# Compact six-axis robot arm

**Who and why**
- Small machine builders need an arm that loads, unloads and moves small parts inside guarded cells.
- We are a specialist maker and sell through dealers, who install and repair the arms on site.

**Performance**
- Payload 5 kg, with its centre of mass up to 100 mm ahead of the tool face and 80 mm off the tool's axis
- Reach 706 mm, from the first axis to the wrist centre
- Every axis at 300°/s or more; the base turns at least 150° each way
- Repeatability ±0.05 mm

**Size and mass**
- At most 40 kg, so that two people can lift it
- Pedestal within 250 × 250 mm on the floor, including its fixed connectors but not the mating plugs
- No link wider than 220 mm, so that the arm works between machines

**Must fit**
- Floor: four M10 screws on a 160 mm square
- Tools: ISO 9409-1-31.5-4-M5
- Power: a separate 200 V servo controller
- At least 12 user wires and two 6 mm air lines, brought to the forearm

**Use and safety**
- Two shifts a day, indoors, in dust and light oil mist
- No cable or hose exposed along the arm
- If power fails, the arm stays up and does not lose its position
- Base, shoulder and elbow need end stops that withstand the full push of their drives

**Service**
- A dealer changes any motor or belt with hand tools, without unbolting the robot

**Business**
- 800 a year
- Mid-priced: cost matters, but not ahead of accuracy
- We are a machining and assembly shop. Tooling must pay back at this volume, and joints must go together without hand-fitted shims.

---

# From the brief to the arm

## What the load asks of each joint

The payload weighs 49 N. With the flange 80 mm ahead of the wrist centre, its centre of mass lies √(180² + 80²) = 197 mm from that centre. The worst case for shoulder and elbow is the arm stretched out level.

My estimated link masses are 10.7 kg (lower arm), 3.6 (elbow), 3.9 (forearm) and 1.1 (wrist), drives included.

| Axis | Static need, N m | Rated / peak, N m | Speed |
|---|---|---|---|
| J1 base | none; about 7 kg m² to accelerate | 86 / 170 | 376°/s |
| J2 shoulder | 54 links + 49 × 0.815 = 94 | 95 / 200 | 350°/s |
| J3 elbow | 12 links + 49 × 0.505 = 37 | 38 / 90 | 400°/s |
| J4 forearm roll | 49 × 0.197 + 0.4 = 10.1 | 14.8 / 36 | 450°/s |
| J5 wrist bend | 10.1 | 12.7 / 28 | 450°/s |
| J6 tool roll | 49 × 0.08 = 3.9 | 7.7 / 21 | 720°/s |

The ratings are motor torque times belt and reducer ratio at 75% efficiency, less 0.07 N m of hollow-shaft drag at the J4 motor and 3% in the J6 mitre gears. J2, for example, gives 1.27 × 100 × 0.75 = 95 N m. Its motor turns at 350 / 6 × 100 = 5,830 rpm, under its 6,000 limit, so a higher ratio would cost speed. Greased size 25 reducers are usually held to 5,600 rpm: the maker must allow more, or J2 drops to 336°/s.

The axis distances give the reach: 88 + 310 + √(305² + 40²) = 706 mm.

## Reducers without lost motion

One arcminute of play at the base moves a flange 786 mm away by 0.23 mm, over twice the permitted band of 0.1 mm. That rules out ordinary planetary gears. All six joints get strain wave reducers with crossed roller output bearings: size 25 at J1 and J2, 20 at J3, 17 at J4, and built-in size 14 units in the wrist.

## Where the motors go

| Choice | Alternative | Why it loses |
|---|---|---|
| J1 motor upright inside the pedestal | Behind the pedestal | 94 + 88 + 60 = 242 mm deep before cover and connectors |
| J2 motor in the lower arm | Inside the shoulder drum | Reducer and bearing leave 60 mm; the motor is 114 long |
| J2 and J3 driven by belts | Motors in line with the joints | 64 + 114 + 92 = 270 mm wide, over the 220 limit |
| J6 motor in the forearm, with mitre gears | Motor behind the flange | Kept clear of the J5 reducer, it pushes the flange about 64 mm out; with 0.8 N m for wrist and motor, J5 then needs 49 × 0.257 + 0.8 = 13.4 N m, over its rating |

Carrying its own motor costs J2 only 1.9 × 9.81 × 0.10 = 1.9 N m. The mitre gears stand before the J6 reducer, which divides their play by 50. J5 motion also turns the J6 motor, and the controller must subtract that.

## A lower arm with two cheeks

A one-sided arm would need fewer parts, but the J2 and J3 input shafts are solid, so the cables could not follow the joint axes. I put the reducers against the far cheek and hollow trunnions in the near one. A box between the cheeks holds both motors and ties the sides together. Belts run under the far cover and cables under the near one.

Two bearing sets on one line could fight each other. The reducer alone therefore locates each joint. The second bearing, a 6810, is pressed into the link, and its trunnion slides in with 0.5 mm of end float. The trunnion's pilot has 0.3 mm of play, so it centres on the bearing before its screws are tightened. No shim is needed.

## Getting the services through

The harness rises through a 26 mm tube in J1, leaves by the J2 trunnion, runs up the cheek, enters the elbow by the J3 trunnion and passes J4 in a 16 mm tube. At each of these four joints it lies near the axis and twists instead of bending. The seven lines in the J4 tube fill (4 × 3.3² + 3 × 4²) / 16² = 36% of it. One slack turn in the elbow serves J3 and J4.

Saddles and ties hold the cables between joints. Fifteen user wires and two air lines end at a port on the forearm. The air tube inside is 4 mm, with fittings for 6 mm outside.

## Stops, brakes and position

Polyurethane pads touch before metal does. At peak torque J1 pushes 170 / 0.0625 = 2.7 kN on a 10 × 11 mm pad, or 25 MPa. The front J2 pad takes 200 / 0.076 = 2.6 kN on 40 × 20 mm, or 3 MPa. J3 pushes 90 / 0.0625 = 1.4 kN.

Every motor has a spring-applied brake and an absolute encoder. A lithium cell on a rear hatch keeps the encoders counting. Pins through reamed holes set the joint zeros.

## Pieces and how they are made

At 800 a year I expect a foundry pattern to pay where a die would not. The rooms are also wider than their mouths: the shoulder drum is 109 mm inside, behind a 70 mm bore. Sand cores can make that; a solid die core could not be withdrawn. The castings need draft, 2 mm of stock on machined faces, and core prints at their openings.

| Family | Material | Process |
|---|---|---|
| Pedestal, turret, lower arm, cheek, elbow, J4 housing, forearm, covers | Aluminium A356 | Sand cast, seats milled and bored, painted |
| Wrist housing | Aluminium 6061-T6 | Milled from block |
| Nose, nose ring, carrier, cable tubes, pulleys | Aluminium 6061-T6 | Turned; pulley grooves milled |
| Trunnions, gear shafts, tool flange | Steel C45 | Turned |
| J1 stops | Steel 42CrMo4 | Milled |
| Motor plates, washers, rear and bottom plates | Steel S235 | Laser cut, zinc plated |
| Gaskets; stop pads | NBR; polyurethane | Die cut |
| Bell mouth | Acetal | Turned |

Walls are about 10 mm round the pedestal, 7 at the sides of its rear box, 8 in the turret and 6 in the elbow and motor box. Motors, reducers, bearings, belts, mitre gears, seal, connectors and fasteners are bought.

Motor plates have slots that tension the belts. Each keyed motor pulley has one flange of its own, and the washer under its end screw is the second, so the belt slides on before it is closed in.

## Building and opening it

1. Fit the J1 and J2 reducers to the turret, lower it onto the pedestal, and add the J1 drive from below.
2. Slide on the lower arm, add the elbow, and close with the support cheek and trunnions.
3. Add the J2 and J3 motors and belts.
4. Build forearm and wrist on the bench, then screw them to the elbow, with four screws through holes in the forearm's root and two below it.
5. Add the wrist motors, draw in the harness, close the covers, and set the zeros.

The side covers open four drives. J1 opens from the pedestal's underside. Its motor and belt must instead come out at the rear, where the box, 96 mm wide inside, and its opening must be widened to pass the 111 mm motor plate. The opening's height and a key's reach to the plate's screws have to be worked out. J4 comes out with the forearm, after six screws.

## Check against the brief

| Target | Verdict |
|---|---|
| 5 kg at the stated offset | To be tested: J2 and J3 are at 99% and 97% of rating by estimate. Acceleration comes on top, so the duty cycle's mean torque has to be worked out |
| 706 mm reach | Met: 706 mm |
| 300°/s; base 150° each way | Met by motor speed and travel: slowest axis at least 336°/s; base 170° |
| ±0.05 mm repeatability | To be tested |
| 40 kg | Met: 36 kg |
| Pedestal 250 × 250 mm | Met: 229 × 184 mm with connectors |
| Links 220 mm wide | Met: 198 mm over the lower arm's covers |
| Floor screws | Met: four Ø12 holes on a 160 mm square |
| ISO tool face | Met in part: screws and pin fit, and tools centre in the standard's Ø20 H7 recess, 6 mm deep. The reducer's screws behind it are M3 × 10, whose holes end 1.75 mm below its floor; those for M3 × 12 would break through. The flange's Ø40 rim stands only 1.5 mm proud, too little for tools that centre on the spigot, so the nose ring must be set back or the flange lengthened |
| 200 V controller | Met: 200 V motors |
| User services | Wires met: 15. Air missed in part: the fittings take 6 mm tube, but the lines inside are 4 mm and pass less air. 6 mm tubes must replace them, with inlets, inner fittings and port risers to suit, and fill (4 × 3.3² + 4² + 2 × 6²) / 16² = 51% of the J4 tube; a twist test must show whether J4 then needs a wider bore |
| Nothing exposed along the arm | Met as far as the forearm's port; from there the user's own lines to the tool run outside |
| Dust, oil mist, two shifts | To be tested; gaskets lie under the covers and behind the pedestal's bottom plate, and a lip seal at the flange. The bottom plate's recess is 6.8 mm deep, because gasket, plate and screw heads take 0.8 + 3 + 2.2 = 6 mm and must stay off the floor. The lives of reducers, belts and twisting cables at two shifts are not shown and need a calculation |
| Stays up and keeps position | To be tested; brakes and battery-backed encoders are fitted |
| End stops | To be tested, once pads, lugs and dowels are calculated at peak torque. A runaway at full speed, ½ × 7 × 6.56² = 151 J at J1, would deform them. That is unsolved: they must be enlarged to absorb it, or the buyer asked whether they may be replaced afterwards |
| Motor or belt changed without unbolting | Missed at J1; met elsewhere, though J4 needs the forearm off, and the arm must be propped, in whatever pose it stopped, before a motor or belt comes off, because no brake then holds that joint |
| 800 a year, mid-priced | Not costed; price and tooling payback have to be worked out before release |
| No hand-fitted shims | To be tested: the second bearings float, but the mitre gears mesh on machining tolerances alone |

The thinnest margin is at J2 and J3. A heavier wrist moment of 12 N m would put J2 at 54 + 49 × 0.863 = 96 N m and J3 at 12 + 49 × 0.553 = 39 N m, both over their ratings. That stays open: the allowed moment must be held to the brief's 49 × 0.197 = 9.7 N m, or J2 and J3 need stronger drives. The J1 and J4 belts encircle the harness, so changing one means unplugging cables. J4 to J6 rely on the controller's limits. It must also limit J2 with J3, to keep the wrist off the pedestal, and J4 when J3 is far down.

The model that follows has neither the wider rear opening for J1, nor the 6 mm air tubes, nor the longer spigot yet. All three hold up its release.

design.py (build123d, millimetres) builds the pieces and their assembly, and ends with product, the parts list, where each made piece names the folder of its shop programs. Its other words: bodies: what moves as one, the first standing still; joins: how the copies of a body hold; joints: a tree, each at 0 in the pose drawn; couples: gears, screws, belts and cables; cables: drawn only; order: each copy with the way it comes from, and how far; show: about six seconds of the product at work; stands: false if it is held, hung or bolted down; mounted: what a wall, door or bench holds; yearly: how many are made in a year; spec: the ratings, loads, sizes and flows of such a product; drives: what moves each axis; tools: tool points with their payload; unit: two parts of one bought reducer or screw. Part 1 of 4:

FILE: design.py
"""Six-axis robot arm, 5 kg payload, 706 mm reach.

Each link is built in its own frame: x forward, y to the robot's left, z up, as in the reference pose.
"""

import math
from bisect import bisect
from functools import cache
from itertools import accumulate
from typing import NamedTuple

from build123d import *


# ---------------------------------------------------------------- axes
SHOULDER = (88, 330)  # J2: ahead of J1, above the floor
LOWER_ARM, ELBOW_RISE, FOREARM, WRIST = 310, 40, 305, 80
J2_POSE, J3_POSE = -32, 35  # forward and downward from the reference pose
J3_AXIS, J4_AXIS, J5_AXIS = (0, LOWER_ARM), (0, ELBOW_RISE), (FOREARM, 0)

# ---------------------------------------------------------------- shop standards
DRAFT, STOCK, LEAD, BREAK = 1.5, 2, 0.5, 0.3  # draft angle, machining stock, lead-in chamfer, broken edge
PITCH = {2: 0.4, 2.5: 0.45, 3: 0.5, 4: 0.7, 5: 0.8, 6: 1, 10: 1, 12: 1}  # M10 and M12 are fine threads
CLEAR = {2.5: 2.9, 3: 3.4, 4: 4.5, 5: 5.5, 6: 6.6}
HEAD = {2: (3.8, 1.5), 2.5: (4.5, 2), 3: (5.5, 2.5), 4: (7, 3), 5: (8.5, 4), 6: (10, 5)}  # ISO 4762: head, key
COUNTERBORE = 7.6  # for an M4 head
BUTTON = {3: (5.7, 1.65, 2), 4: (7.6, 2.2, 2.5), 6: (10.5, 3.3, 4)}  # ISO 7380: head, height, key
GASKET, GASKET_GAP = 1, 0.8  # free and squeezed
PRINT = 25  # how far a core reaches out into the mould
# The reducer alone locates a joint: of its second bearing one ring is pressed, and the other slides and has room to float.
SEAT_TIGHT, JOURNAL_PLAY, END_FLOAT = 0.02, 0.02, 0.5  # J2 and J3: seat N7, journal g6
JOURNAL_TIGHT, SEAT_PLAY = 0.01, 0.02  # J5: journal k5, seat G7
DOWEL_PLAY, DOWEL_TRAVEL = 0.02, 0.5  # a second dowel in its slot: across, and each way along it
PAD_THICK, STOP_PAST = 3, 0.5  # polyurethane, 95 Shore A; each stop touches its pad about this many degrees past the controller's limit
LIMITS = {"J1": (-170, 170), "J2": (-65, 150), "J3": (-190, 70), "J4": (-190, 190), "J5": (-135, 135), "J6": (-360, 360)}  # from the reference pose
REACH = 400  # farther than any piece extends from its origin along an axis


class Reducer(NamedTuple):
    """A strain wave unit. Its small face lies on z = 0, its large flange runs from z = body_high to z = back."""
    size: int
    flange: float
    body: float
    body_high: float
    back: float
    boss: float
    boss_high: float
    pilot: float
    gear: float
    small_circle: float
    large_circle: float
    screws: int
    screw: float


class Motor(NamedTuple):
    """A servo motor. Its flange face lies on z = 0, its shaft points to +z."""
    frame: float
    flange: float
    pilot: float
    circle: float
    screws: int
    screw: float
    shaft: float
    key: float
    shoulder: float
    brake: float
    cap: float
    cap_long: float


class Groove(NamedTuple):
    """An HTD groove after ISO 13050: a round root, flanks that open by the flare, and a radius at each tip. cord: the pitch line's height."""
    pitch: float
    cord: float
    root: float
    deep: float
    tip: float
    flare: float


class Pulley(NamedTuple):
    """A toothed pulley. Its flange lies at z = step, its teeth run from there to z = length."""
    groove: Groove
    teeth: int
    step: float
    flange: float
    length: float

    @property
    def outside(self):
        return round(self.groove.pitch * self.teeth / math.pi - 2 * self.groove.cord, 2)

    @property
    def rim(self):
        return round(self.outside + self.groove.pitch)


# ---------------------------------------------------------------- drives
SIZE_25 = Reducer(25, 110, 90, 13, 30, 70, 8, 60, 64, 77, 102, 12, 4)
SIZE_20 = Reducer(20, 90, 72, 11, 25, 56, 7, 50, 51, 62, 84, 12, 3)
SIZE_17 = Reducer(17, 80, 64, 10, 23, 50, 7, 44, 43, 54, 74, 12, 3)
FRAME_60 = Motor(60, 8, 50, 70, 4, 5, 14, 5, 7, 29, 44, 22)
FRAME_40 = Motor(40, 5, 30, 46, 2, 4, 8, 2, 5, 27, 29, 14)
LONG_400W, LONG_200W, LONG_100W, LONG_50W = 114, 97, 92, 80  # flange to encoder cap
H5M, H3M = Groove(5, 0.57, 1.62, 2.2, 0.48, 8), Groove(3, 0.38, 0.95, 1.28, 0.27, 8)
PULLEY_30, PULLEY_34 = Pulley(H5M, 30, 0, 2, 13.5), Pulley(H5M, 34, 0, 2, 13.5)
PULLEY_36, HOLLOW_36, PULLEY_48 = Pulley(H3M, 36, 2, 1, 10.5), Pulley(H3M, 36, 0, 3, 10.5), Pulley(H3M, 48, 3, 0, 10.5)
BELT_5M, BELT_3M = (10, 1.5), (6, 1.1)  # width, back
RATIO = {"J1": 80, "J2": 100, "J3": 80, "J4": 80, "J5": 80, "J6": 50}
J1_SHAFT, J4_SHAFT = (42, 29, 36.5, 3), (27, 19, 23.4, 2)  # hollow: outside, bore, screw circle, screw
PULLEY_LIP, TUBE_FLANGE, TUBE_PILOT, TUBE_WALL = 2, 2, 2, 1
PLATE_60, PLATE_40 = 5, 4  # thickness: one diameter of the motor's screws
SLOTS_60, SLOTS_40, SLOT_TRAVEL = (16, 36), (8, 31.5), 1.5  # along the belt, across it
BEARING_6810, BEARING_6808, BEARING_688 = (50, 54, 65, 7), (40, 44, 52, 7), (8, 10.6, 16, 5)  # bore, inner ring, outside, width

# ---------------------------------------------------------------- pedestal
FOOT_BOLTS, FOOT_HALF, FOOT_HIGH, FOOT_HOLE, FOOT_SPOTFACE = 80, 92, 16, 12, 20
FOOT_BLEND, FOOT_DOWELS = 13, (82, 63)
PEDESTAL_SKIN = [(88, 29), (88, 120), (81.5, 174.5), (76.7, 209)]  # radius, height
PEDESTAL_TOP, PEDESTAL_WALL = 203, 10  # wall
DECK, DECK_UNDER, WELL = 186, 176, 140
BOX_BACK, BOX_HALF, BOX_TOP, BOX_ROUND, BOX_SIDE_WALL = -116, 55, 168, 5, 7
BOX_SIDE = [(-40, 10, 10), (-40, BOX_TOP - 10, 10), (-75, BOX_TOP - 20, 22), (BOX_BACK + 8.5, BOX_TOP - 16, 12), (BOX_BACK + 4.5, 4.5, 8)]  # x, z, radius
BOX_ROOM = [(-50, 20, 4), (-50, 159, 4), (-80, 152, 11), (BOX_BACK + PEDESTAL_WALL + 8, 149, 8), (BOX_BACK + PEDESTAL_WALL + 4, 20, 4)]
BOX_HOLES, BOX_SEAT = [(-104, -39), (-104, -26)], 163.5  # on top of the rear box, for the user's cable clamp
BOTTOM_OPENING = [(0, 0, 74), (-90, 27, 8), (-90, -27, 8)]
SHELF_HOLES, SHELF_EDGE, SHELF_ROOT = (84, 39), 7, (40, 52)
SHELF_SIDE = [(20, 175, 4), (68, 175, 4), (98, 195, 4), (98, PEDESTAL_TOP + 4, 4), (20, PEDESTAL_TOP + 4, 4)]
BOTTOM_DEEP, BOTTOM_THICK, REAR_THICK = 6.8, 3, 4
J1_MOTOR, J1_FLANGE = -57.5, 136
EARTH_BOSS, EARTH_FACE, EARTH_BOSS_LONG = (33, 65), -100, 10.5  # inside the rear box
# Two dowelled steel stops, on the deck and under the turret, meet tooth to tooth with a pad between them
J1_STOP_RADIUS, J1_STOP_SCREW_ANGLE, J1_STOP_FOOT, J1_STOP_HIGH, J1_STOP_DOWEL = 63.2, 13, 9, 20.5, (62.4, 0)
J1_TOOTH, J1_PAD = (56.5, 68.5), (10, 11)  # from and to a radius; wide, high
J1_TOOTH_ANGLE = (180 - LIMITS["J1"][1] - STOP_PAST - math.degrees(PAD_THICK / J1_STOP_DOWEL[0])) / 2  # half its width
# Mastering: in the reference pose a pin passes through a reamed hole in one link into one in the next. J6 is set by the tool pin's hole.
ZERO_PINS = {"J1": (85, 0), "J2": (0, -44), "J3": (0, 44), "J4": (40, -26), "J5": (33.3, 9)}  # from each axis
J1_ZERO_PIN = 3  # it drops in ahead of the front J2 pad

# ---------------------------------------------------------------- turret
TURRET_FOOT, DRUM, DRUM_NEAR, DRUM_FAR = 204.2, 62, -53.5, 54.2
TURRET_ROWS = [(200, 77.5, -77.5, 77.5, 2), (218, 74, -74, 74.5, 2), (245, 64.5, -64.5, 72, 2), (265, 58, -59, 77, 2), (280, 53, -53, 84, 2.3),
               (290, 45, -43, 88, 2.7), (296, 33, -29, 84, 2.8), (299, 17, -10, 72, 2.8), (299.8, 5, 8, 56, 2.8)]  # height, half width, back, front, fullness in front
NECK_BLEND, TURRET_WALL = 7, 8  # wall
NECK_ROOM = [(278, 52, -52, 84, 2.3), (286, 45, -44, 88, 2.6), (291, 34, -32, 84, 2.7), (293, 18, -14, 76, 2.7)]
ZERO_FACE, ZERO_BLOCK, ZERO_SCREWS = 76, (12, 42, 207, 229), (11, 221)  # block: thick, wide, from, to
ZERO_DOWELS = (17, 213)
# The motor box of the lower arm comes to rest on a pad at each end of J2's travel: on top of the dome, and under the drum
J2_PAD, J2_REAR_PAD, J2_FRONT_PAD = (40, 20, 6), (3, 306.2), (77, 254)  # wide, long, thick; x and z of the middle of each seat

# ---------------------------------------------------------------- lower arm
CHEEK, FAR_WEB, FAR_RIM, NEAR_WEB, NEAR_RIM, RIM_WALL = 55, 64, 80, -62, -69, 5  # webs and wall
FLOOR_FILLET = 3  # round the floor of each cheek's hollow
BELT_COVER, CABLE_COVER, COVER_ROUND, COVER_WALL, COVER_SEAT = 25, 22.5, 28, 4.5, 6  # wall
ARM_OUTLINE = [(0, 0, DRUM), (266, 135, -220), (155, 205, -110), (*J3_AXIS, 58), (334, 200, 400)]  # circles that it is drawn round; negative: hollow
BOX_OUTLINE = [(34, 62, 7), (-4, 100, 49), (13.4, 124, 31), (-6, 172, 35), (-32, 175, 28), (-30, 95, 30), (-38.9, 59, 7), (0, 0, -63.5)]
BOX_BLEND, BOX_WALL = 6, 6  # wall
BOX_PRINT, CHEEK_WINDOW = (-38, 18, 76, 186, 18), (-34, 14, 80, 184, 12)  # from x, to x, from z, to z, corner
J2_LUG = [(76, 18, 8), (76, 36, 8), (52, 48, 8), (52, 12, 8)]  # radius from the axis, angle, corner
J2_LUG_SCREW = (76, 30)  # radius, angle: it blanks the thread for a dog with which the user may shorten J2's travel
J3_LUG_ROOT = [(50, -10, 6), (50, -56, 6)]
ARM_COVER_SCREWS = [(52.9, 18.2, 19), (40.5, 119, 4), (40, 220, -8), (51.5, 302.8, -8), (22, 357.1, 65), (-48.9, 327.8, 160),
                    (-59.5, 220, 177), (-57.2, 119, 183), (-53.5, 16, 175), (-12.6, -54.6, -103)]  # x, z, the way that the scallop opens
ARM_MOTOR_X, J2_MOTOR_Z, J3_MOTOR_Z = -10, 102, 165.3
CHEEK_SCREWS = [(31, 72), (29, 139), (21, 170), (-48.5, 178), (-50, 140), (-50, 96)]
CHEEK_DOWELS = [(34, 102), (-51.5, 160)]
TRUNNION_PILOT, TRUNNION_BORE, TRUNNION_FLANGE, TRUNNION_CIRCLE, BEARING_FLOOR = 54, 44, 72, 63, -46
TRUNNION_PLAY = 0.3  # in its pilot: it centres itself on the bearing before its screws are tightened
DOG_RADIUS, DOG_ANGLES, DOG_LUG = 66, (-41, -17), 8  # the screws of the J3 stop dog, and the lug round them
DOG_SPAN, DOG_FACES, DOG_THICK = (55, 70), (-77.5, -12.5), 5  # radii, angles of its flat ends
DOG_DOWEL_RADIUS, DOG_DOWEL_ANGLES, DOG_DOWEL_DEEP = 63, (-29, -66), 9.5
SADDLE_X, SADDLES, SADDLE_HALF, SADDLE_HIGH, SADDLE_WIDE, SADDLE_THICK = -6, (55, 200), 34, 8, 10, 1

# ---------------------------------------------------------------- elbow
ELBOW_BACK, ELBOW_FRONT, J4_WALL, J4_SEAM, BARREL, ELBOW_WALL = -54, 76, 84, 98, 52, 6  # back and walls
ELBOW_ROWS = [(-57.5, -19, 66, 39.5, 3.5), (-45, -33, 84, 45.5, 3.5), (-28, -44, 95, 47.6, 3.4), (0, -50, 99, 48, 3.3), (40, -45, 98, 48, 3.1),
              (60, -41, 96.5, 48, 2.9), (68, -40, 95.5, 48.5, 2.8), (76, -39, 95, 52.5, 2.7), (79.5, -39, 95, 53, 2.7)]  # x, bottom, top, half width, fullness
ELBOW_ROOM = [(-47, -24, 73, 43, 3.4), (-38, -34, 86, 46.5, 3.4), *ELBOW_ROWS[2:6], (76, -39, 95, 48.5, 2.8), (102, -39, 95, 48.5, 2.8)]
J4_HOUSING_ROWS = [(74, -39.2, 95.2, 53.8, 2.7), (83, -38, 94.9, 53.5, 2.6), (88, -33, 94.6, 53.3, 2.45), (92, -23, 94.3, 53.1, 2.2),
                   (96, -16, 94, 52.8, 2.05), (100, -13.3, 93.5, 52.6, 2)]
J4_SIDE_SCREWS = [(41, 22), (44.5, -13)]  # upper and lower pair, from the J4 axis
J4_CHIN_SCREWS, J4_DOWELS = (13, -29.5), [(0, 87.5), (0, -31.5)]
J4_CENTRES, J4_FLANGE = 42, 55
# Each end of the lug has a pad that meets one end of the stop dog: its angle
LUG_ENDS = [(DOG_FACES[1] + LIMITS["J3"][1] + STOP_PAST, 1), (DOG_FACES[0] + LIMITS["J3"][0] - STOP_PAST + 360, -1)]
ELBOW_LUG, LUG_FACE, LUG_HOLE = (49, 75), -54.4, (62, 82)  # from and to a radius; its hole's radius and angle
ELBOW_PAD, LID_THICK = (17, 7), 3  # pad: long, wide

# ---------------------------------------------------------------- forearm
ROOT_BACK, ROOT_FRONT, ROOM_BACK, ROOM_FRONT, FORK_CROTCH = 99, 121.4, 119, 223, 256  # room and crotch
SIDE, PLATE_SEAT, SIDE_WEB, TINE, TINE_BOSS, BOSS_RADIUS = 36, 31, 23, 29.3, 23.2, 28.5  # all but the side
ROOT_ROWS = [(95.5, 53.3, 53.3, 2), (105, 53.5, 53.3, 2), (111, 53.8, 52, 2.6), (118, 54.2, 50.3, 4.6), (125, 54.3, 50, 6)]  # x, half width, half height, fullness
FOREARM_OUTLINE = [(90, -22, 25), (195, 201.5, 250), (292, 33, 70), (328, 0, 24), (292, -33, 70), (195, -201.5, 250), (90, 22, 25)]
FOREARM_ROOM = [(ROOM_FRONT - 4, 20, 6), (198, 36, 6), (ROOM_BACK + 6, 36, 6), (ROOM_BACK + 6, -36, 6), (198, -36, 6), (ROOM_FRONT - 4, -20, 6)]
FOREARM_WINDOW, FOREARM_COVER_PRINT = (133, 27), [(165, 0, 32), (312, 0, 21)]  # window: from x, half height
FOREARM_CROWN, FOREARM_COVER, FOREARM_ROUND, FOREARM_COVER_WALL, FOREARM_COVER_SEAT = 1.5, 17.5, 17, 3.5, 4.2  # wall
FOREARM_COVER_SCREWS = [(130, 37, 180), (175, 43.3, 90), (240, 39.5, 80), (307, 30.6, 78), (346.8, 0, 0), (307, -30.6, -78), (240, -39.5, -80),
                        (175, -43.3, -90), (130, -37, 180)]
TINE_LUG = (296, 308, -41)  # under the near tine: from x, to x, down to
J5_MOTOR_X, J6_MOTOR_X, PLUG_WINDOW = 200, 156.5, (13, 36)  # window: half its length and height
PORT_BLOCK, PORT_PAD, PORT_RISER, PORT_PITCH, PORT_SCREWS = (130, 160, 21, 20), 50, 137, 15, (149, 10)  # block: from, to, half width, height
PORT_PAD_FRONT = 167.5  # the cast pad under the block runs on into the forearm's crown

# ---------------------------------------------------------------- wrist
HUB_RADIUS, HUB_HALF, BLOCK_HALF, BLOCK_HIGH, BLOCK_FRONT, BLOCK_CORNER = 29, 22.5, 27.5, 30, 38, 5
NOSE, NOSE_FLANGE, NOSE_END, RING_END, NOSE_SCREWS = 54, 48, 76, 78.5, (22.5, 24)
# The wrist's reducers are built-in units round the size 14 high-torque set with the long cup: spline 50, cup 35 x 23.5, pilot 38.
J5_UNIT = (2.5, 50, 48, 13, 63, 42)  # flange's thickness, body, output, level of the output face, flange circle, output circle
J6_UNIT, J6_PILOT = (50, 40, 49, 66.5, 45, 17), (38, 2)  # outside, from, end of the flange, output face, screw circle, output circle
MITRE_TEETH, MITRE_BACK, GEAR_SHAFT_END, CARRIER, CHAMBER, WRIST_TRUNNION_CIRCLE = 20, 17, 46, 24, 27, 33
TOOL_BOSS, TOOL_RECESS, TOOL_CIRCLE = 40, 20, 31.5  # recess (H7), threads and pin after ISO 9409-1-31.5-4-M5
SEAL = (40, 47, 4)
NOSE_BLEND, NOSE_PLUG, ROOT_PLUG = (2, 3), 54, (110, -52.5)
HUB_PLUGS, HUB_PLUG_SEAT = [(-10, 0), (5, 0)], -28.5  # grease inlet and outlet of the gear chamber


# ---------------------------------------------------------------- drawing aids
PLANES = {"X": Plane.YZ, "Y": Plane.XZ, "Z": Plane.XY}  # sketches across X are (y, z), across Y (x, z), across Z (x, y)


def sign(way):
    return -1 if way[0] == "-" else 1


def unit(way):
    return Vector(*(sign(way) * (way[-1] == axis) for axis in "XYZ"))


def level(axis, at):
    return PLANES[axis[-1]].offset(-at if axis[-1] == "Y" else at)


def seat(way, spot, at):
    """A place on a face, with its z along the way that the face looks."""
    plane = level(way, at)
    return Plane(plane.from_local_coords(tuple(spot)), x_dir=plane.x_dir, z_dir=unit(way)).location


def seats(way, spots, at):
    return [seat(way, spot, at) for spot in spots]


def polar(radius, angle, centre=(0, 0)):
    return (centre[0] + radius * math.cos(math.radians(angle)), centre[1] + radius * math.sin(math.radians(angle)))


def bolt_circle(count, diameter, first=None, centre=(0, 0)):
    return [polar(diameter / 2, (180 / count if first is None else first) + 360 * k / count, centre) for k in range(count)]


def corners(u, v, centre=(0, 0)):
    return [(centre[0] + a * u, centre[1] + b * v) for a, b in ((1, 1), (-1, 1), (-1, -1), (1, -1))]


def disc(diameter, centre=(0, 0)):
    return [(*centre[:2], diameter / 2)]


def oblong(u0, u1, v0, v1, r):
    return [(u1 - r, v1 - r, r), (u0 + r, v1 - r, r), (u0 + r, v0 + r, r), (u1 - r, v0 + r, r)]


def dowel_slot(pair, d):
    """The second dowel of a pair enters a slot that points at the first, so it sets the angle and leaves their distance free."""
    (u0, v0), (u, v) = pair
    return [(*polar(s * DOWEL_TRAVEL, math.degrees(math.atan2(v - v0, u - u0)), (u, v)), (d + DOWEL_PLAY) / 2) for s in (-1, 1)]


def bends(circles, inset=0):
    """Each circle of an outline with the angle at which the tangent from the one before touches it, and the sweep to where the tangent to the next leaves it."""
    leaves = [math.degrees(math.atan2(b[1] - a[1], b[0] - a[0]) - math.acos((a[2] - b[2]) / math.dist(a[:2], b[:2])))
              for a, b in zip(circles, circles[1:] + circles[:1])]
    sweeps = [(out - come) % 360 - 360 * (c[2] < 0) for c, come, out in zip(circles, leaves[-1:] + leaves, leaves)]
    return [(c[:2], c[2] - inset, out - sweep, sweep) for c, out, sweep in zip(circles, leaves, sweeps)]


def outline(circles, inset=0):
    """The face inside arcs and tangents drawn anticlockwise round the circles (u, v, r)."""
    if len(circles) == 1:
        return Face(Wire.make_circle(circles[0][2] - inset, Plane(circles[0][:2])))
    arcs = [[polar(r, first + sweep * part, centre) for part in (0, 0.5, 1)] for centre, r, first, sweep in bends(circles, inset)]
    return Face(Wire([edge for arc, after in zip(arcs, arcs[1:] + arcs[:1])
                      for edge in (Edge.make_three_point_arc(*arc), Edge.make_line(arc[2], after[0]))]))


def pad(axis, circles, start, end, draft=0, inset=0, mode=Mode.ADD):
    """Extrudes an outline between two levels; draft narrows it toward the end."""
    face = level(axis, start) * outline(circles, inset)
    if draft:
        loft([face, level(axis, end) * outline(circles, inset + abs(end - start) * math.tan(math.radians(draft)))], ruled=True, mode=mode)
    else:
        extrude(face, abs(end - start), unit(axis[-1]) * math.copysign(1, end - start), mode=mode)


def parted_pad(axis, circles, half, draft=DRAFT, mode=Mode.ADD):
    """An outline extruded to both sides of the parting, with draft on each."""
    inset = half * math.tan(math.radians(draft))
    loft([level(axis, at) * outline(circles, d) for at, d in ((-half, inset), (0, 0), (half, inset))], ruled=True, mode=mode)


def ridge(way, pull, at):
    """Trims the stock on a face that lies along the pull to a flat roof, which gives it draft."""
    with BuildSketch(Plane(unit(way) * at, x_dir=unit(way), z_dir=unit(way).cross(unit(pull)))) as wedge:
        drop = REACH * math.tan(math.radians(DRAFT))
        Polygon((0, 0), (-drop, -REACH), (REACH, -REACH), (REACH, REACH), (-drop, REACH), align=None)
    extrude(wedge.sketch, REACH, both=True, mode=Mode.SUBTRACT)


def turn(points, place=Location(), mode=Mode.ADD):
    """Revolves a half section (radius, height) about the z of a place."""
    with BuildSketch(Plane(place * Plane.XZ.location)) as half:
        Polygon(*points, align=None)
    revolve(half.sketch, Axis(place), mode=mode)


def steps(*rows, edge=BREAK, bore=False):
    """One side of a turned piece from rows (diameter, from, to), with its outer corners chamfered."""
    points, out = [], -1 if bore else 1
    for k, (d, start, end) in enumerate(rows):
        proud = [other is None or (d - other[0]) * out > 2 * edge + 0.2
                 for other in (rows[k - 1] if k else None, rows[k + 1] if k + 1 < len(rows) else None)]
        points += [(d / 2 - out * edge, start), (d / 2, start + edge)] if proud[0] and edge else [(d / 2, start)]
        points += [(d / 2, end - edge), (d / 2 - out * edge, end)] if proud[1] and edge else [(d / 2, end)]
    return points


def turned(outside, inside=None):
    turn(outside + (inside[::-1] if inside else [(0, outside[-1][1]), (0, outside[0][1])]))


# ---------------------------------------------------------------- machined features; "way" is the side that the tool comes from
class Facing(NamedTuple):
    """All stock above the floor, from x = start on."""
    way: str
    floor: float
    start: float = -REACH


class Recess(NamedTuple):
    """A pocket or seat from its mouth to its floor. cored: how far in from its wall the casting leaves stock to cut."""
    way: str
    circles: list
    mouth: float
    floor: float
    fit: bool = False
    cored: float = 0


class Holes(NamedTuple):
    """kind: drill, tap or ream. A blind hole ends in the drill's point."""
    way: str
    spots: list
    mouth: float
    d: float
    depth: float
    kind: str = "drill"
    through: bool = False

    @property
    def drill(self):
        return {"drill": self.d, "tap": round(self.d - PITCH.get(self.d, 0), 2), "ream": round(self.d - 0.2, 2)}[self.kind]

    @property
    def drilled(self):
        return self.depth + (0 if self.through else {"drill": 0, "tap": 3 * PITCH.get(self.d, 0), "ream": 1}[self.kind])


def bore(holes):
    """Cuts one pattern of holes."""
    r, core = holes.d / 2, holes.drill / 2
    if holes.through:
        end = [(r, -holes.depth - 0.5), (0, -holes.depth - 0.5)]
    else:
        end = [(r, -holes.depth), *([(core, -holes.depth), (core, -holes.drilled)] if core < r else []), (0, -holes.drilled - 0.6 * core)]
    with BuildPart() as tool:
        turn([(0, 0.5), (r, 0.5), *end])
    add([place * tool.part for place in seats(holes.way, holes.spots, holes.mouth)], mode=Mode.SUBTRACT)


def machine(work):
    """Cuts the named features into the piece that is being built."""
    for cut in work.values():
        if isinstance(cut, Holes):
            bore(cut)
        elif isinstance(cut, Facing):
            pad(cut.way, oblong(cut.start, REACH, -REACH, REACH, 1), cut.floor, cut.floor + sign(cut.way) * 20, mode=Mode.SUBTRACT)
        elif cut.fit:
            r, deep = cut.circles[0][2], abs(cut.mouth - cut.floor)
            turn([(0, 0.5), (r + LEAD + 0.5, 0.5), (r, -LEAD), (r, -deep), (0, -deep)], seat(cut.way, cut.circles[0][:2], cut.mouth), Mode.SUBTRACT)
        else:
            pad(cut.way, cut.circles, cut.floor, cut.mouth + sign(cut.way) * 0.5, mode=Mode.SUBTRACT)


def threads(work):
    """The tapped holes of a piece, for the product's list."""
    return [{"male": False, "d": h.d, "pitch": PITCH[h.d], "from": list(place.position), "to": list((place * Pos(0, 0, -h.depth)).position)}
            for h in work.values() if isinstance(h, Holes) and h.kind == "tap" for place in seats(h.way, h.spots, h.mouth)]


# ---------------------------------------------------------------- sculpted bodies
def oval(x, y0, y1, z0, z1, above, below, mid, slope):
    """A section across X, widest at z = mid. above, below: 2 is an ellipse, 6 nearly square. Both halves lean in by slope."""
    y, half, edges = (y0 + y1) / 2, (y1 - y0) / 2, []
    for high, power in ((z1 - mid, above), (z0 - mid, below)):
        lean, turns = slope * abs(high), [k * math.pi / 400 for k in range(401)]
        rise = [abs(math.sin(t)) ** (2 / power) if 0 < k < 400 else 0 for k, t in enumerate(turns)]
        fine = [Vector(x, y + (half - lean * r) * math.copysign(abs(math.cos(t)) ** (2 / power), math.cos(t)), mid + high * r)
                for t, r in zip(turns, rise)]
        run = [0, *accumulate((b - a).length for a, b in zip(fine, fine[1:]))]
        spots = [(bisect(run, s := run[-1] * k / 12) - 1, s) for k in range(1, 12)]
        points = [fine[0], *(fine[i] + (fine[i + 1] - fine[i]) * ((s - run[i]) / (run[i + 1] - run[i])) for i, s in spots), fine[-1]]
        ways = [Vector(0, -lean, way * high).normalized() * (run[-1] / 12) for way in (1, -1)]
        edges.append(Edge.make_spline(points, ways, parameters=list(range(13)), scale=False))
    return Face(Wire(edges))


def even(rows, count):
    """Rows at even steps, on curves that pass through the given ones without overshooting."""
    lengths = [math.hypot(b[0] - a[0], max(abs(v - u) for u, v in zip(a[1:5], b[1:5]))) for a, b in zip(rows, rows[1:])]
    rates = [[(v - u) / h for u, v in zip(a, b)] for a, b, h in zip(rows, rows[1:], lengths)]
    slopes = [rates[0], *([2 * p * q / (p + q) if p * q > 0 else 0 for p, q in zip(a, b)] for a, b in zip(rates, rates[1:])), rates[-1]]
    out = []
    for i in range(count):
        s, k = i * sum(lengths) / (count - 1), 0
        while k < len(lengths) - 1 and s > lengths[k]:
            s, k = s - lengths[k], k + 1
        t, h = s / lengths[k], lengths[k]
        out.append([(1 + 2 * t) * (1 - t) ** 2 * a + t * (1 - t) ** 2 * h * p + t * t * (3 - 2 * t) * b + t * t * (t - 1) * h * q
                    for a, b, p, q in zip(rows[k], rows[k + 1], slopes[k], slopes[k + 1])])
    return out


def sculpt(rows, plane=Plane.XY, draft=DRAFT, count=16, mode=Mode.ADD):
    """Lofts rows (x, y0, y1, z0, z1, above, below, mid) along the plane's x."""
    loft([plane * oval(*row, math.tan(math.radians(draft))) for row in even(rows, count)], mode=mode)


def dome(circles, high, round_off, wall=0, mode=Mode.ADD):
    """A cover's crowned outside over z = 0 or, with a wall, its inside."""
    high, round_off, angles = high - wall, round_off - wall, [math.radians(a) for a in range(0, 91, 15)]
    rows = [(high * math.sin(t), wall + round_off * (1 - math.cos(t)) ** 1.25 + high * math.sin(t) * math.tan(math.radians(2 * DRAFT)))
            for t in angles]
    loft([Plane.XY.offset(z) * outline(circles, inset) for z, inset in [(-STOCK - bool(wall), wall - 0.1), *rows[1:]]], mode=mode)


# ================================================================ pedestal
FOOT_HOLES = corners(FOOT_BOLTS, FOOT_BOLTS)
FOOT_OUTLINE = [*((x, y, FOOT_HALF - FOOT_BOLTS) for x, y in FOOT_HOLES[:2]), (-FOOT_BOLTS, 0, 14),
                *((x, y, FOOT_HALF - FOOT_BOLTS) for x, y in FOOT_HOLES[2:]), (FOOT_BOLTS, 0, 14)]
BOTTOM_OUTLINE = [(0, 0, 85), (-99, 35, 11), (-99, -35, 11)]
BOTTOM_SCREWS = [*(polar(80, a) for a in (-100, -33, 33, 100)), (-104, 30), (-104, -30)]
REAR_OUTLINE, REAR_WINDOW = oblong(-50, 50, 6, 156, 5), oblong(-40, 40, 16, 146, 6)
REAR_SCREWS = [(y, z) for y in (-44.5, 44.5) for z in (24, 82, 150.5)]
J1_STOP_HOLES = [polar(J1_STOP_RADIUS, side * J1_STOP_SCREW_ANGLE) for side in (-1, 1)]
J1_SPACERS = [polar(52, a) for a in (65, 136, -136, -65)]
BASE_WORK = {
    "mounting face": Facing("-Z", 0),
    "bottom plate recess": Recess("-Z", [(u, v, r + 0.5) for u, v, r in BOTTOM_OUTLINE], 0, BOTTOM_DEEP, cored=14),
    "underside of the deck": Recess("-Z", disc(118), DECK_UNDER - STOCK, DECK_UNDER, cored=32),
    "foot bolt holes": Holes("-Z", FOOT_HOLES, 0, FOOT_HOLE, FOOT_HIGH + 1, through=True),
    "foot dowel holes": Holes("-Z", [(FOOT_DOWELS[0], s * FOOT_DOWELS[1]) for s in (-1, 1)], 0, 6, FOOT_HIGH + 1, "ream", True),
    "bottom plate threads": Holes("-Z", BOTTOM_SCREWS, BOTTOM_DEEP, 4, 5.7, "tap"),
    "top face": Facing("+Z", PEDESTAL_TOP),
    "reducer well": Recess("+Z", disc(WELL), PEDESTAL_TOP, DECK, cored=43),
    "reducer pilot": Recess("+Z", disc(SIZE_25.pilot), DECK, DECK_UNDER - 0.5, fit=True, cored=3),
    "reducer screw holes": Holes("+Z", bolt_circle(SIZE_25.screws, SIZE_25.small_circle), DECK, CLEAR[4], DECK - DECK_UNDER, through=True),
    "motor plate threads": Holes("+Z", J1_SPACERS, DECK, 5, DECK - DECK_UNDER, "tap", True),
    "stop threads": Holes("+Z", [(-x, y) for x, y in J1_STOP_HOLES], DECK, 5, DECK - DECK_UNDER + STOCK, "tap", True),
    "stop dowel hole": Holes("+Z", [(-J1_STOP_DOWEL[0], 0)], DECK, 8, DECK - DECK_UNDER + STOCK, "ream", True),
    "zero pin hole": Holes("+Z", [ZERO_PINS["J1"]], PEDESTAL_TOP, J1_ZERO_PIN, 7, "ream"),
    "shelf threads": Holes("+Z", [(SHELF_HOLES[0], s * SHELF_HOLES[1]) for s in (-1, 1)], PEDESTAL_TOP, 5, 7, "tap"),
    **{f"foot spotface {k + 1}": Recess("+Z", disc(FOOT_SPOTFACE, spot), FOOT_HIGH + 1.5, FOOT_HIGH - 1.5) for k, spot in enumerate(FOOT_HOLES)},
    **{f"clamp seat {k + 1}": Recess("+Z", disc(COUNTERBORE, spot), BOX_SEAT + 2.5, BOX_SEAT) for k, spot in enumerate(BOX_HOLES)},
    "clamp threads": Holes("+Z", BOX_HOLES, BOX_SEAT, 4, 4.5, "tap"),
    "rear face": Facing("-X", BOX_BACK),
    "rear plate threads": Holes("-X", REAR_SCREWS, BOX_BACK, 4, PEDESTAL_WALL, "tap", True),
    "earth seat": Recess("-X", disc(13, EARTH_BOSS), EARTH_FACE - STOCK, EARTH_FACE),
    "earth thread": Holes("-X", [EARTH_BOSS], EARTH_FACE, 4, EARTH_BOSS_LONG, "tap", True),
}


@cache
def base_skin():
    """Foot, wall, rear box and shelf as cast, parted on y = 0."""
    with BuildPart() as foot:
        parted_pad("Y", oblong(-120, 120, -3.8, FOOT_HIGH + 1.6, 4), FOOT_HALF + 1, 1.1)
    with BuildPart() as rear_box:
        parted_pad("Y", BOX_SIDE, BOX_HALF)
        fillet([e for f in rear_box.faces().filter_by(Plane.XZ) for e in f.edges()], BOX_ROUND)
    with BuildPart() as shelf:
        (x, y), (back, wide) = SHELF_HOLES, SHELF_ROOT
        pad("Z", [(x, -y, SHELF_EDGE), (x - 12, 0, SHELF_EDGE + 13), (x, y, SHELF_EDGE), (back, wide, SHELF_EDGE), (back, -wide, SHELF_EDGE)], 0,
            REACH)
        parted_pad("Y", SHELF_SIDE, PEDESTAL_SKIN[0][0], mode=Mode.INTERSECT)
    with BuildPart() as skin:
        with BuildSketch(Plane.XZ):
            with BuildLine():
                wall = Line(*PEDESTAL_SKIN[:2])
                shoulder = TangentArc(*PEDESTAL_SKIN[1:3], tangent=wall % 1)
                neck = TangentArc(*PEDESTAL_SKIN[2:], tangent=shoulder % 1)
                blend = RadiusArc(wall @ 0, (PEDESTAL_SKIN[0][0] + FOOT_BLEND - 1, FOOT_HIGH - 0.5), -FOOT_BLEND - 1)
                Polyline(blend @ 1, ((blend @ 1).X, FOOT_HIGH / 2), (0, FOOT_HIGH / 2), (0, (neck @ 1).Y), neck @ 1)
            make_face()
        revolve(axis=Axis.Z)
        add(foot.part)
        pad("Z", FOOT_OUTLINE, -FOOT_HIGH, REACH, mode=Mode.INTERSECT)
        add(rear_box.part)
        fillet([edge for edge in skin.edges(Select.NEW) if edge.center().Z > PEDESTAL_SKIN[0][1]], BOX_ROUND)
        add(shelf.part)
        ridge("+Z", "+Y", PEDESTAL_TOP + 3.8)
    return skin.part


@cache
def base_room():
    """The core, with its prints below, above and behind."""
    ceiling, inner = DECK_UNDER - STOCK, PEDESTAL_SKIN[0][0] - PEDESTAL_WALL
    pilot, well = SIZE_25.pilot / 2 - STOCK, WELL / 2 - STOCK
    with BuildPart() as room:
        turn([(0, FOOT_HIGH), (inner - 3, FOOT_HIGH), (inner, FOOT_HIGH + 3), (inner, 100), (inner - 1, 140), (inner - 3.5, 160), (inner - 6, 170),
              (inner - 10, ceiling), (pilot, ceiling),
              (pilot, DECK + STOCK), (well - 2, DECK + STOCK), (well, DECK + 2 * STOCK), (well, PEDESTAL_TOP + PRINT), (0, PEDESTAL_TOP + PRINT)])
        pad("Y", BOX_ROOM, BOX_SIDE_WALL - BOX_HALF, BOX_HALF - BOX_SIDE_WALL)
        pad("Z", BOTTOM_OPENING, -PRINT - 3, FOOT_HIGH + 1)
        parted_pad("Y", oblong(BOX_BACK - PRINT - 3, BOX_BACK + 16, FOOT_HIGH + 0.5, 147, 6), 40)
        pad("X", [(*EARTH_BOSS, 5.5), (BOX_HALF, EARTH_BOSS[1], 7)], EARTH_FACE - STOCK, EARTH_FACE + EARTH_BOSS_LONG, mode=Mode.SUBTRACT)
        ridge("+Z", "+Y", PEDESTAL_TOP + PRINT - 1)
        ridge("-Z", "+Y", PRINT + 1)
    return room.part


def make_base():
    with BuildPart() as base:
        add(base_skin())
        add(base_room(), mode=Mode.SUBTRACT)
        machine(BASE_WORK)
    return base.part


# ================================================================ turret
J1_BACK, J2_BACK, J3_BACK, J4_BACK = DECK + SIZE_25.back, CHEEK - SIZE_25.back, CHEEK - SIZE_20.back, J4_WALL + SIZE_17.back  # where the large flanges lie
RING_25, RING_20, NEAR_WALL = 10, 8, -43  # the rings that they are screwed to, and the inside of the bearing wall
UPRIGHT = Plane((0, 0, 0), x_dir=(0, 0, 1), z_dir=(1, 0, 0))


def barrel_work(unit_, centre, back, ring, pin):
    """The reducer's seat in the far end of a barrel and the bearing's in its near end."""
    return {
        "far face": Recess("+Y", disc(unit_.flange + 18, centre), DRUM_FAR + STOCK + 1, DRUM_FAR, cored=14),
        "reducer recess": Recess("+Y", disc(unit_.flange + 2, centre), DRUM_FAR, back, cored=(unit_.flange - unit_.boss) / 2 + 4),
        "reducer pilot": Recess("+Y", disc(unit_.boss, centre), back, back - ring - 0.5, fit=True, cored=3),
        "reducer threads": Holes("+Y", bolt_circle(unit_.screws, unit_.large_circle, centre=centre), back, unit_.screw, ring, "tap", True),
        "near face": Recess("-Y", disc(unit_.flange + 18, centre), DRUM_NEAR - STOCK - 1, DRUM_NEAR, cored=(unit_.flange - 36) / 2),
        "bearing seat": Recess("-Y", disc(BEARING_6810[2] - SEAT_TIGHT, centre), DRUM_NEAR, BEARING_FLOOR, fit=True, cored=5),
        "zero pin hole": Holes("-Y", [(centre[0] + pin[0], centre[1] + pin[1])], DRUM_NEAR, 5, 5.5, "ream"),
    }


def barrel_room(unit_, centre, back, ring, inner):
    """The core of a barrel, with a print at each end."""
    recess, pilot, near = unit_.flange / 2 + 1 - STOCK, unit_.boss / 2 - STOCK, BEARING_6810[2] / 2 - 3.5
    turn([(0, -CHEEK - PRINT), (near - 0.8, -CHEEK - PRINT), (near, DRUM_NEAR - STOCK), (near, NEAR_WALL), (inner - 3, NEAR_WALL),
          (inner, NEAR_WALL + 3), (inner, back - ring - 1), (inner - 1, back - ring),
          (pilot, back - ring), (pilot, back + STOCK), (recess - 2, back + STOCK), (recess, back + 2 * STOCK), (recess, DRUM_FAR + STOCK),
          (recess - 0.8, CHEEK + PRINT), (0, CHEEK + PRINT)], seat("+Y", centre, 0))


def barrel(radius, centre):
    slope = math.tan(math.radians(1.1))
    turn([(0, DRUM_NEAR - STOCK), (radius - 28 * slope, DRUM_NEAR - STOCK), (radius + 28 * slope, 0), (radius - 28 * slope, DRUM_FAR + STOCK),
          (0, DRUM_FAR + STOCK)], seat("+Y", centre, 0))


ZERO_HOLES = [(s * ZERO_SCREWS[0], ZERO_SCREWS[1]) for s in (-1, 1)]
ZERO_DOWEL_HOLES = [(s * ZERO_DOWELS[0], ZERO_DOWELS[1]) for s in (-1, 1)]
TURRET_WORK = {
    "underside": Facing("-Z", TURRET_FOOT),
    "J1 reducer recess": Recess("-Z", disc(WELL - 2), TURRET_FOOT, J1_BACK, cored=38),
    "J1 reducer pilot": Recess("-Z", disc(SIZE_25.boss), J1_BACK, J1_BACK + RING_25 + 0.5, fit=True, cored=3),
    "J1 reducer threads": Holes("-Z", bolt_circle(SIZE_25.screws, SIZE_25.large_circle), J1_BACK, 4, RING_25, "tap", True),
    "stop threads": Holes("-Z", J1_STOP_HOLES, J1_BACK, 5, 9.5, "tap"),
    "stop dowel hole": Holes("-Z", [J1_STOP_DOWEL], J1_BACK, 8, 10, "ream"),
    **barrel_work(SIZE_25, SHOULDER, J2_BACK, RING_25, ZERO_PINS["J2"]),
    "zero block face": Recess("+X", oblong(-30, 30, ZERO_BLOCK[2] - 9, ZERO_BLOCK[3] + 8, 10.5), ZERO_FACE + 3, ZERO_FACE),
    "zero block threads": Holes("+X", ZERO_HOLES, ZERO_FACE, 4, 6.5, "tap"),
    "zero block dowel holes": Holes("+X", ZERO_DOWEL_HOLES, ZERO_FACE, 4, 4, "ream"),
    "front pad seat": Recess("+X", oblong(-30, 30, J2_FRONT_PAD[1] - 17, J2_FRONT_PAD[1] + 11, 5.5), J2_FRONT_PAD[0] + 3, J2_FRONT_PAD[0]),
    "rear pad seat": Recess("+Z", oblong(J2_REAR_PAD[0] - 19, J2_REAR_PAD[0] + 14, -30, 30, 6.5), J2_REAR_PAD[1] + 3, J2_REAR_PAD[1]),
}


@cache
def turret_skin():
    """Dome, neck and drum, parted on y = 0."""
    with BuildPart() as skin:
        sculpt([(z, -half, half, back, front, full, 2, 0) for z, half, back, front, full in TURRET_ROWS], UPRIGHT, 0, 20)
        barrel(DRUM - 0.3, SHOULDER)
        fillet(skin.edges(Select.NEW), NECK_BLEND)
        parted_pad("Y", oblong(55, ZERO_FACE + 2.5, ZERO_BLOCK[2] - 0.5, ZERO_BLOCK[3] + 0.5, 3), ZERO_BLOCK[1] / 2)
        parted_pad("Y", oblong(55, J2_FRONT_PAD[0] + 2.5, J2_FRONT_PAD[1] - 12.5, J2_FRONT_PAD[1] + 24, 3), J2_PAD[0] / 2 + 1.5)
        parted_pad("Y", oblong(J2_REAR_PAD[0] - 12.5, J2_REAR_PAD[0] + 12.5, 288, J2_REAR_PAD[1] + 2.5, 3), J2_PAD[0] / 2 + 1.5)
        ridge("-Z", "+Y", -TURRET_FOOT + 3.7)
    return skin.part


@cache
def turret_room():
    """One core from the J1 seat through the neck to both ends of the drum."""
    floor, pilot, recess = J1_BACK + RING_25, SIZE_25.boss / 2 - STOCK, WELL / 2 - 1 - STOCK
    rows = [(floor, 71.3, -71.3, 73.5, 2), *TURRET_ROWS[2:4], *NECK_ROOM]
    with BuildPart() as room:
        sculpt([(z, TURRET_WALL - half, half - TURRET_WALL, back + TURRET_WALL, front - TURRET_WALL, full, 2, 0)
                for z, half, back, front, full in rows], UPRIGHT, 0)
        pad("Y", disc(2 * DRUM - 2, SHOULDER), J2_BACK - RING_25 - 2, 70, mode=Mode.SUBTRACT)
        pad("Y", disc(2 * DRUM - 2, SHOULDER), NEAR_WALL + 4, -70, mode=Mode.SUBTRACT)
        pad("Z", [(*spot, 7.5) for spot in J1_STOP_HOLES], floor - 1, floor + 6, mode=Mode.SUBTRACT)
        barrel_room(SIZE_25, SHOULDER, J2_BACK, RING_25, DRUM - TURRET_WALL + 0.5)
        turn([(0, TURRET_FOOT - PRINT - 1), (recess, TURRET_FOOT - PRINT - 1), (recess, J1_BACK - 2 * STOCK), (recess - 2, J1_BACK - STOCK),
              (pilot, J1_BACK - STOCK), (pilot, floor + 1), (0, floor + 1)])
        ridge("-Z", "+Y", PRINT - TURRET_FOOT)
    return room.part


def make_turret():
    with BuildPart() as turret:
        add(turret_skin())
        add(turret_room(), mode=Mode.SUBTRACT)
        machine(TURRET_WORK)
    return turret.part


ZERO_WORK = {
    "screw holes": Holes("+X", ZERO_HOLES, ZERO_FACE + ZERO_BLOCK[0], CLEAR[4], ZERO_BLOCK[0], through=True),
    **{f"counterbore {k + 1}": Recess("+X", disc(COUNTERBORE, spot), ZERO_FACE + ZERO_BLOCK[0], ZERO_FACE + ZERO_BLOCK[0] - 5)
       for k, spot in enumerate(ZERO_HOLES)},
    "dowel hole": Holes("-X", ZERO_DOWEL_HOLES[:1], ZERO_FACE, 4, 6.5, "ream"),
    "dowel slot": Recess("-X", dowel_slot(ZERO_DOWEL_HOLES, 4), ZERO_FACE, ZERO_FACE + 6.5),
    "zero pin hole": Holes("-Z", [ZERO_PINS["J1"]], ZERO_BLOCK[2], J1_ZERO_PIN, ZERO_BLOCK[3] - ZERO_BLOCK[2], "ream", True),
}
ZERO_OUTLINE = oblong(-ZERO_BLOCK[1] / 2, ZERO_BLOCK[1] / 2, *ZERO_BLOCK[2:], 3)


def make_zero_block():
    with BuildPart() as block:
        pad("X", ZERO_OUTLINE, ZERO_FACE, ZERO_FACE + ZERO_BLOCK[0])
        machine(ZERO_WORK)
    return block.part


J1_STOP_OUTLINE = [(*J1_STOP_HOLES[0], 5.6), (J1_TOOTH[1] - 5.7, 0, 6), (*J1_STOP_HOLES[1], 5.6)]
J1_TOOTH_OUTLINE = [(*polar(radius, side * (J1_TOOTH_ANGLE - math.degrees(1 / radius))), 1)
                    for radius, side in ((J1_TOOTH[1] - 1, -1), (J1_TOOTH[1] - 1, 1), (J1_TOOTH[0] + 1, 1), (J1_TOOTH[0] + 1, -1))]
J1_STOP_SEAT = J1_STOP_FOOT - 5.2

J1_STOP_WORK = {
    "screw holes": Holes("+Z", J1_STOP_HOLES, J1_STOP_SEAT, CLEAR[5], J1_STOP_SEAT, through=True),
    **{f"counterbore {k + 1}": Recess("+Z", disc(9, spot), J1_STOP_FOOT, J1_STOP_SEAT) for k, spot in enumerate(J1_STOP_HOLES)},
    "dowel hole": Holes("-Z", [J1_STOP_DOWEL], 0, 8, 5.5, "ream"),
}


def make_j1_stop():
    """A foot that passes under the other stop's tooth, and a tooth with radial flanks."""
    with BuildPart() as stop:
        pad("Z", J1_STOP_OUTLINE, 0, J1_STOP_FOOT)
        pad("Z", J1_TOOTH_OUTLINE, J1_STOP_FOOT, J1_STOP_HIGH)
        machine(J1_STOP_WORK)
    return stop.part


# ================================================================ lower arm, its support cheek and covers
ARM_COVER_HOLES = [screw[:2] for screw in ARM_COVER_SCREWS]
ARM_MOTORS = [(ARM_MOTOR_X, J2_MOTOR_Z), (ARM_MOTOR_X, J3_MOTOR_Z)]
ARM_PLATE_SCREWS = [corners(SLOTS_60[1], SLOTS_60[0], motor) for motor in ARM_MOTORS]
MOTOR_WINDOW = oblong(ARM_MOTOR_X - 31, ARM_MOTOR_X + 31, J2_MOTOR_Z - 32, J3_MOTOR_Z + 32, 5)
J2_DOG = polar(*J2_LUG_SCREW)
J3_MOTOR_SCREW, J3_PLATE_SCREW = polar(FRAME_60.circle / 2, 45, ARM_MOTORS[1]), ARM_PLATE_SCREWS[1][0]  # under bosses in the box's corner
FAR_FACE, FAR_FLOOR = CHEEK + 0.6, FAR_WEB - 1  # the far web as cast
LOWER_ARM_WORK = {
    "cover face": Facing("+Y", FAR_RIM),
    "motor plate seat": Recess("+Y", oblong(ARM_MOTOR_X - 42.5, ARM_MOTOR_X + 42.5, J2_MOTOR_Z - 34, J3_MOTOR_Z + 34, 7), FAR_RIM, FAR_WEB, cored=14),
    "motor window": Recess("+Y", MOTOR_WINDOW, FAR_WEB, FAR_FACE - 0.3, cored=4),
    "J2 screw seat": Recess("+Y", disc(SIZE_25.body), FAR_WEB + STOCK, FAR_WEB, cored=18),
    "J3 screw seat": Recess("+Y", disc(SIZE_20.body + 2, J3_AXIS), FAR_WEB + STOCK, FAR_WEB, cored=15),
    "motor plate threads": Holes("+Y", sum(ARM_PLATE_SCREWS, []), FAR_WEB, 5, 9, "tap"),
    "cover threads": Holes("+Y", ARM_COVER_HOLES, FAR_RIM, 4, 9, "tap"),
    "cheek face": Facing("-Y", -CHEEK),
    "J2 reducer face": Recess("-Y", disc(2 * DRUM - 1), CHEEK - STOCK, CHEEK, cored=35),
    "J3 reducer face": Recess("-Y", disc(2 * BARREL + 4, J3_AXIS), CHEEK - STOCK, CHEEK, cored=32),
    "J2 pilot": Recess("-Y", disc(SIZE_25.pilot), CHEEK, FAR_WEB + 0.5, fit=True, cored=3),
    "J3 pilot": Recess("-Y", disc(SIZE_20.pilot, J3_AXIS), CHEEK, FAR_WEB + 0.5, fit=True, cored=3),
    "J2 screw holes": Holes("+Y", bolt_circle(SIZE_25.screws, SIZE_25.small_circle), FAR_WEB, CLEAR[4], FAR_WEB - CHEEK + STOCK, through=True),
    "J3 screw holes": Holes("+Y", bolt_circle(SIZE_20.screws, SIZE_20.small_circle, centre=J3_AXIS), FAR_WEB, CLEAR[3], FAR_WEB - CHEEK + STOCK,
                            through=True),
    "stop dog thread": Holes("+Y", [J2_DOG], FAR_RIM, 6, FAR_RIM - FAR_FACE, "tap", True),
    "cheek threads": Holes("-Y", CHEEK_SCREWS, -CHEEK, 6, 14, "tap"),
    "cheek dowel holes": Holes("-Y", CHEEK_DOWELS, -CHEEK, 5, 9, "ream"),
}


def tray(floor, rim, islands):
    """The hollow of a cheek: a rim with a boss at each cover screw, and low pads (outline, level) on its floor."""
    way = math.copysign(1, rim)
    with BuildPart() as hollow:
        pad("Y", ARM_OUTLINE, rim + way * (STOCK + 0.5), floor, 2, RIM_WALL)
        for spot in ARM_COVER_HOLES:
            pad("Y", disc(12, spot), floor - way, rim + way * (STOCK + 1), 2, mode=Mode.SUBTRACT)
        fillet(hollow.faces().filter_by(Plane.XZ).sort_by_distance((0, floor, LOWER_ARM / 2))[0].edges(), FLOOR_FILLET)
        for circles, top in islands:
            pad("Y", circles, floor - way, top, 10, mode=Mode.SUBTRACT)
    add(hollow.part, mode=Mode.SUBTRACT)


@cache
def lower_arm_skin():
    """The far cheek and the motor box, parted where they meet."""
    with BuildPart() as blend:
        loft([level("Y", FAR_FACE + 0.2 - BOX_BLEND * (1 - math.cos(t))) * outline(BOX_OUTLINE, 0.3 - BOX_BLEND * (1 - math.sin(t)))
              for t in map(math.radians, (12, 30, 50, 70, 88))])
        pad("Y", ARM_OUTLINE, FAR_FACE + 1, FAR_FACE - 2 * BOX_BLEND, 2, 0.2, Mode.INTERSECT)
        pad("Y", disc(2 * DRUM + 6), FAR_FACE + 1, FAR_FACE - 2 * BOX_BLEND, -2, mode=Mode.SUBTRACT)
    with BuildPart() as skin:
        pad("Y", ARM_OUTLINE, FAR_FACE, FAR_RIM + STOCK, 1.1, -0.45)
        pad("Y", [(*polar(radius, angle), r) for radius, angle, r in J2_LUG], FAR_FACE, FAR_RIM + STOCK, 2)  # J2 stop lug
        tray(FAR_FLOOR, FAR_RIM, [(disc(SIZE_25.body - 1), FAR_WEB + STOCK), (disc(SIZE_20.body + 1, J3_AXIS), FAR_WEB + STOCK),
                                  (oblong(ARM_MOTOR_X - 42, ARM_MOTOR_X + 42, J2_MOTOR_Z - 33, J3_MOTOR_Z + 33, 8), FAR_WEB + STOCK)])
        pad("Y", BOX_OUTLINE, FAR_FACE, -CHEEK - STOCK, 1.05)
        add(blend.part)
        pad("Y", disc(23, J3_MOTOR_SCREW), FAR_FACE, FAR_FACE - 10.5, 5)
        pad("Y", [(*J3_PLATE_SCREW, 7), (*J3_MOTOR_SCREW, 9)], FAR_FACE, FAR_FACE - 6.3, 5)
        pad("Y", disc(2 * DRUM - 2), FAR_FACE, CHEEK - STOCK, 10)
        pad("Y", disc(2 * BARREL + 3, J3_AXIS), FAR_FACE, CHEEK - STOCK, 10)
        for centre, unit_ in (((0, 0), SIZE_25), (J3_AXIS, SIZE_20)):
            r = unit_.pilot / 2 - STOCK - 0.5
            turn([(0, CHEEK - 4), (r + 0.3, CHEEK - 4), (r, FAR_FACE), (r + 0.5, FAR_WEB + 4), (0, FAR_WEB + 4)], seat("+Y", centre, 0),
                 Mode.SUBTRACT)
    return skin.part


@cache
def lower_arm_room():
    """The motor box's core, with a print at each end."""
    with BuildPart() as room:
        pad("Y", BOX_OUTLINE, -CHEEK - STOCK, FAR_FACE, inset=BOX_WALL)
        for x, z in CHEEK_SCREWS + CHEEK_DOWELS:
            pad("Y", [(x, z, 6), (x + math.copysign(12, x), z, 7)], -CHEEK - STOCK - 1, -CHEEK + 24, mode=Mode.SUBTRACT)
        for x, z in sum(ARM_PLATE_SCREWS, []):
            pad("Y", [(x, z, 4.8), (x + math.copysign(14, x), z, 7)], FAR_FACE - 8, FAR_FACE + 1, mode=Mode.SUBTRACT)
        pad("Y", disc(11.5, J3_MOTOR_SCREW), FAR_FACE - 5.6, FAR_FACE)
        pad("Y", MOTOR_WINDOW, FAR_FACE - 1, FAR_RIM + 12, DRAFT, 2.5)
        pad("Y", oblong(*BOX_PRINT), -CHEEK - STOCK, -CHEEK - STOCK - PRINT, 2)
    return room.part


def make_lower_arm():
    with BuildPart() as arm:
        add(lower_arm_skin())
        add(lower_arm_room(), mode=Mode.SUBTRACT)
        machine(LOWER_ARM_WORK)
    return arm.part


DOG_SPOTS = [polar(DOG_RADIUS, angle, J3_AXIS) for angle in DOG_ANGLES]
DOG_DOWELS = [polar(DOG_DOWEL_RADIUS, angle, J3_AXIS) for angle in DOG_DOWEL_ANGLES]
CHEEK_PINS = [ZERO_PINS["J2"], (ZERO_PINS["J3"][0], LOWER_ARM + ZERO_PINS["J3"][1])]
DOG_SEAT, NEAR_FLOOR, CHEEK_SEAT = NEAR_RIM + 5, NEAR_WEB + 0.6, NEAR_WEB + 2.2
SADDLE_SCREWS = [(SADDLE_X + x, z) for z in SADDLES for x in (-SADDLE_HALF, SADDLE_HALF)]
TRUNNION_SCREWS = [spot for centre in ((0, 0), J3_AXIS) for spot in bolt_circle(6, TRUNNION_CIRCLE, 0, centre)]
CHEEK_WORK = {
    "inner face": Facing("+Y", -CHEEK),
    "dowel hole": Holes("+Y", CHEEK_DOWELS[:1], -CHEEK, 5, -NEAR_WEB - CHEEK + STOCK, "ream", True),
    "dowel slot": Recess("+Y", dowel_slot(CHEEK_DOWELS, 5), -CHEEK, NEAR_WEB),
    "screw holes": Holes("+Y", CHEEK_SCREWS, -CHEEK, CLEAR[6], -NEAR_WEB - CHEEK, through=True),
    "dog screw holes": Holes("+Y", DOG_SPOTS, -CHEEK, CLEAR[4], -DOG_SEAT - CHEEK, through=True),
    "dog dowel hole in the lug": Holes("+Y", DOG_DOWELS[:1], -CHEEK, 6, DOG_DOWEL_DEEP, "ream"),
    "dog dowel hole in the web": Holes("+Y", DOG_DOWELS[1:], -CHEEK, 6, -NEAR_WEB - CHEEK, "ream", True),
    "zero pin holes": Holes("+Y", CHEEK_PINS, -CHEEK, 5, -NEAR_WEB - CHEEK, "ream", True),
    "trunnion and saddle threads": Holes("+Y", TRUNNION_SCREWS + SADDLE_SCREWS, -CHEEK, 4, -NEAR_WEB - CHEEK + STOCK, "tap", True),
    "cover face": Facing("-Y", NEAR_RIM),
    **{f"{name} trunnion seat": Recess("-Y", disc(TRUNNION_FLANGE + 4, centre), NEAR_WEB - STOCK, NEAR_WEB, cored=14)
       for name, centre in (("J2", (0, 0)), ("J3", J3_AXIS))},
    **{f"{name} trunnion bore": Recess("-Y", disc(TRUNNION_PILOT, centre), NEAR_WEB, -CHEEK + 0.5, fit=True, cored=3)
       for name, centre in (("J2", (0, 0)), ("J3", J3_AXIS))},
    **{f"spotface {k + 1}": Recess("-Y", disc(11, spot), NEAR_RIM, CHEEK_SEAT) for k, spot in enumerate(CHEEK_SCREWS)},
    **{f"saddle seat {k + 1}": Recess("-Y", disc(16, spot), NEAR_WEB - STOCK, NEAR_WEB) for k, spot in enumerate(SADDLE_SCREWS)},
    **{f"dog counterbore {k + 1}": Recess("-Y", disc(COUNTERBORE, spot), NEAR_RIM, DOG_SEAT) for k, spot in enumerate(DOG_SPOTS)},
    "cover threads": Holes("-Y", ARM_COVER_HOLES, NEAR_RIM, 4, 9, "tap"),
}


@cache
def cheek_skin():
    """The near cheek, parted at its inner face."""
    with BuildPart() as skin:
        pad("Y", ARM_OUTLINE, -CHEEK + STOCK, NEAR_RIM - STOCK, 1.1, -0.3)
        lug = [*((*spot, DOG_LUG) for spot in DOG_SPOTS), *((*polar(radius, angle, J3_AXIS), r) for radius, angle, r in J3_LUG_ROOT)]
        pad("Y", lug, -CHEEK + STOCK, NEAR_RIM - STOCK, 2)  # J3 stop lug
        tray(NEAR_FLOOR, NEAR_RIM, [*((disc(TRUNNION_FLANGE + 3, centre), NEAR_WEB - STOCK) for centre in ((0, 0), J3_AXIS)),
                                    *((disc(15, spot), NEAR_WEB - STOCK) for spot in SADDLE_SCREWS)])
        for circles in (disc(TRUNNION_PILOT - 2 * STOCK), disc(TRUNNION_PILOT - 2 * STOCK, J3_AXIS), oblong(*CHEEK_WINDOW)):
            pad("Y", circles, NEAR_WEB - STOCK - 1, -CHEEK + STOCK + 1, 2, mode=Mode.SUBTRACT)
    return skin.part


def make_support_cheek():
    with BuildPart() as cheek:
        add(cheek_skin())
        machine(CHEEK_WORK)
    return cheek.part
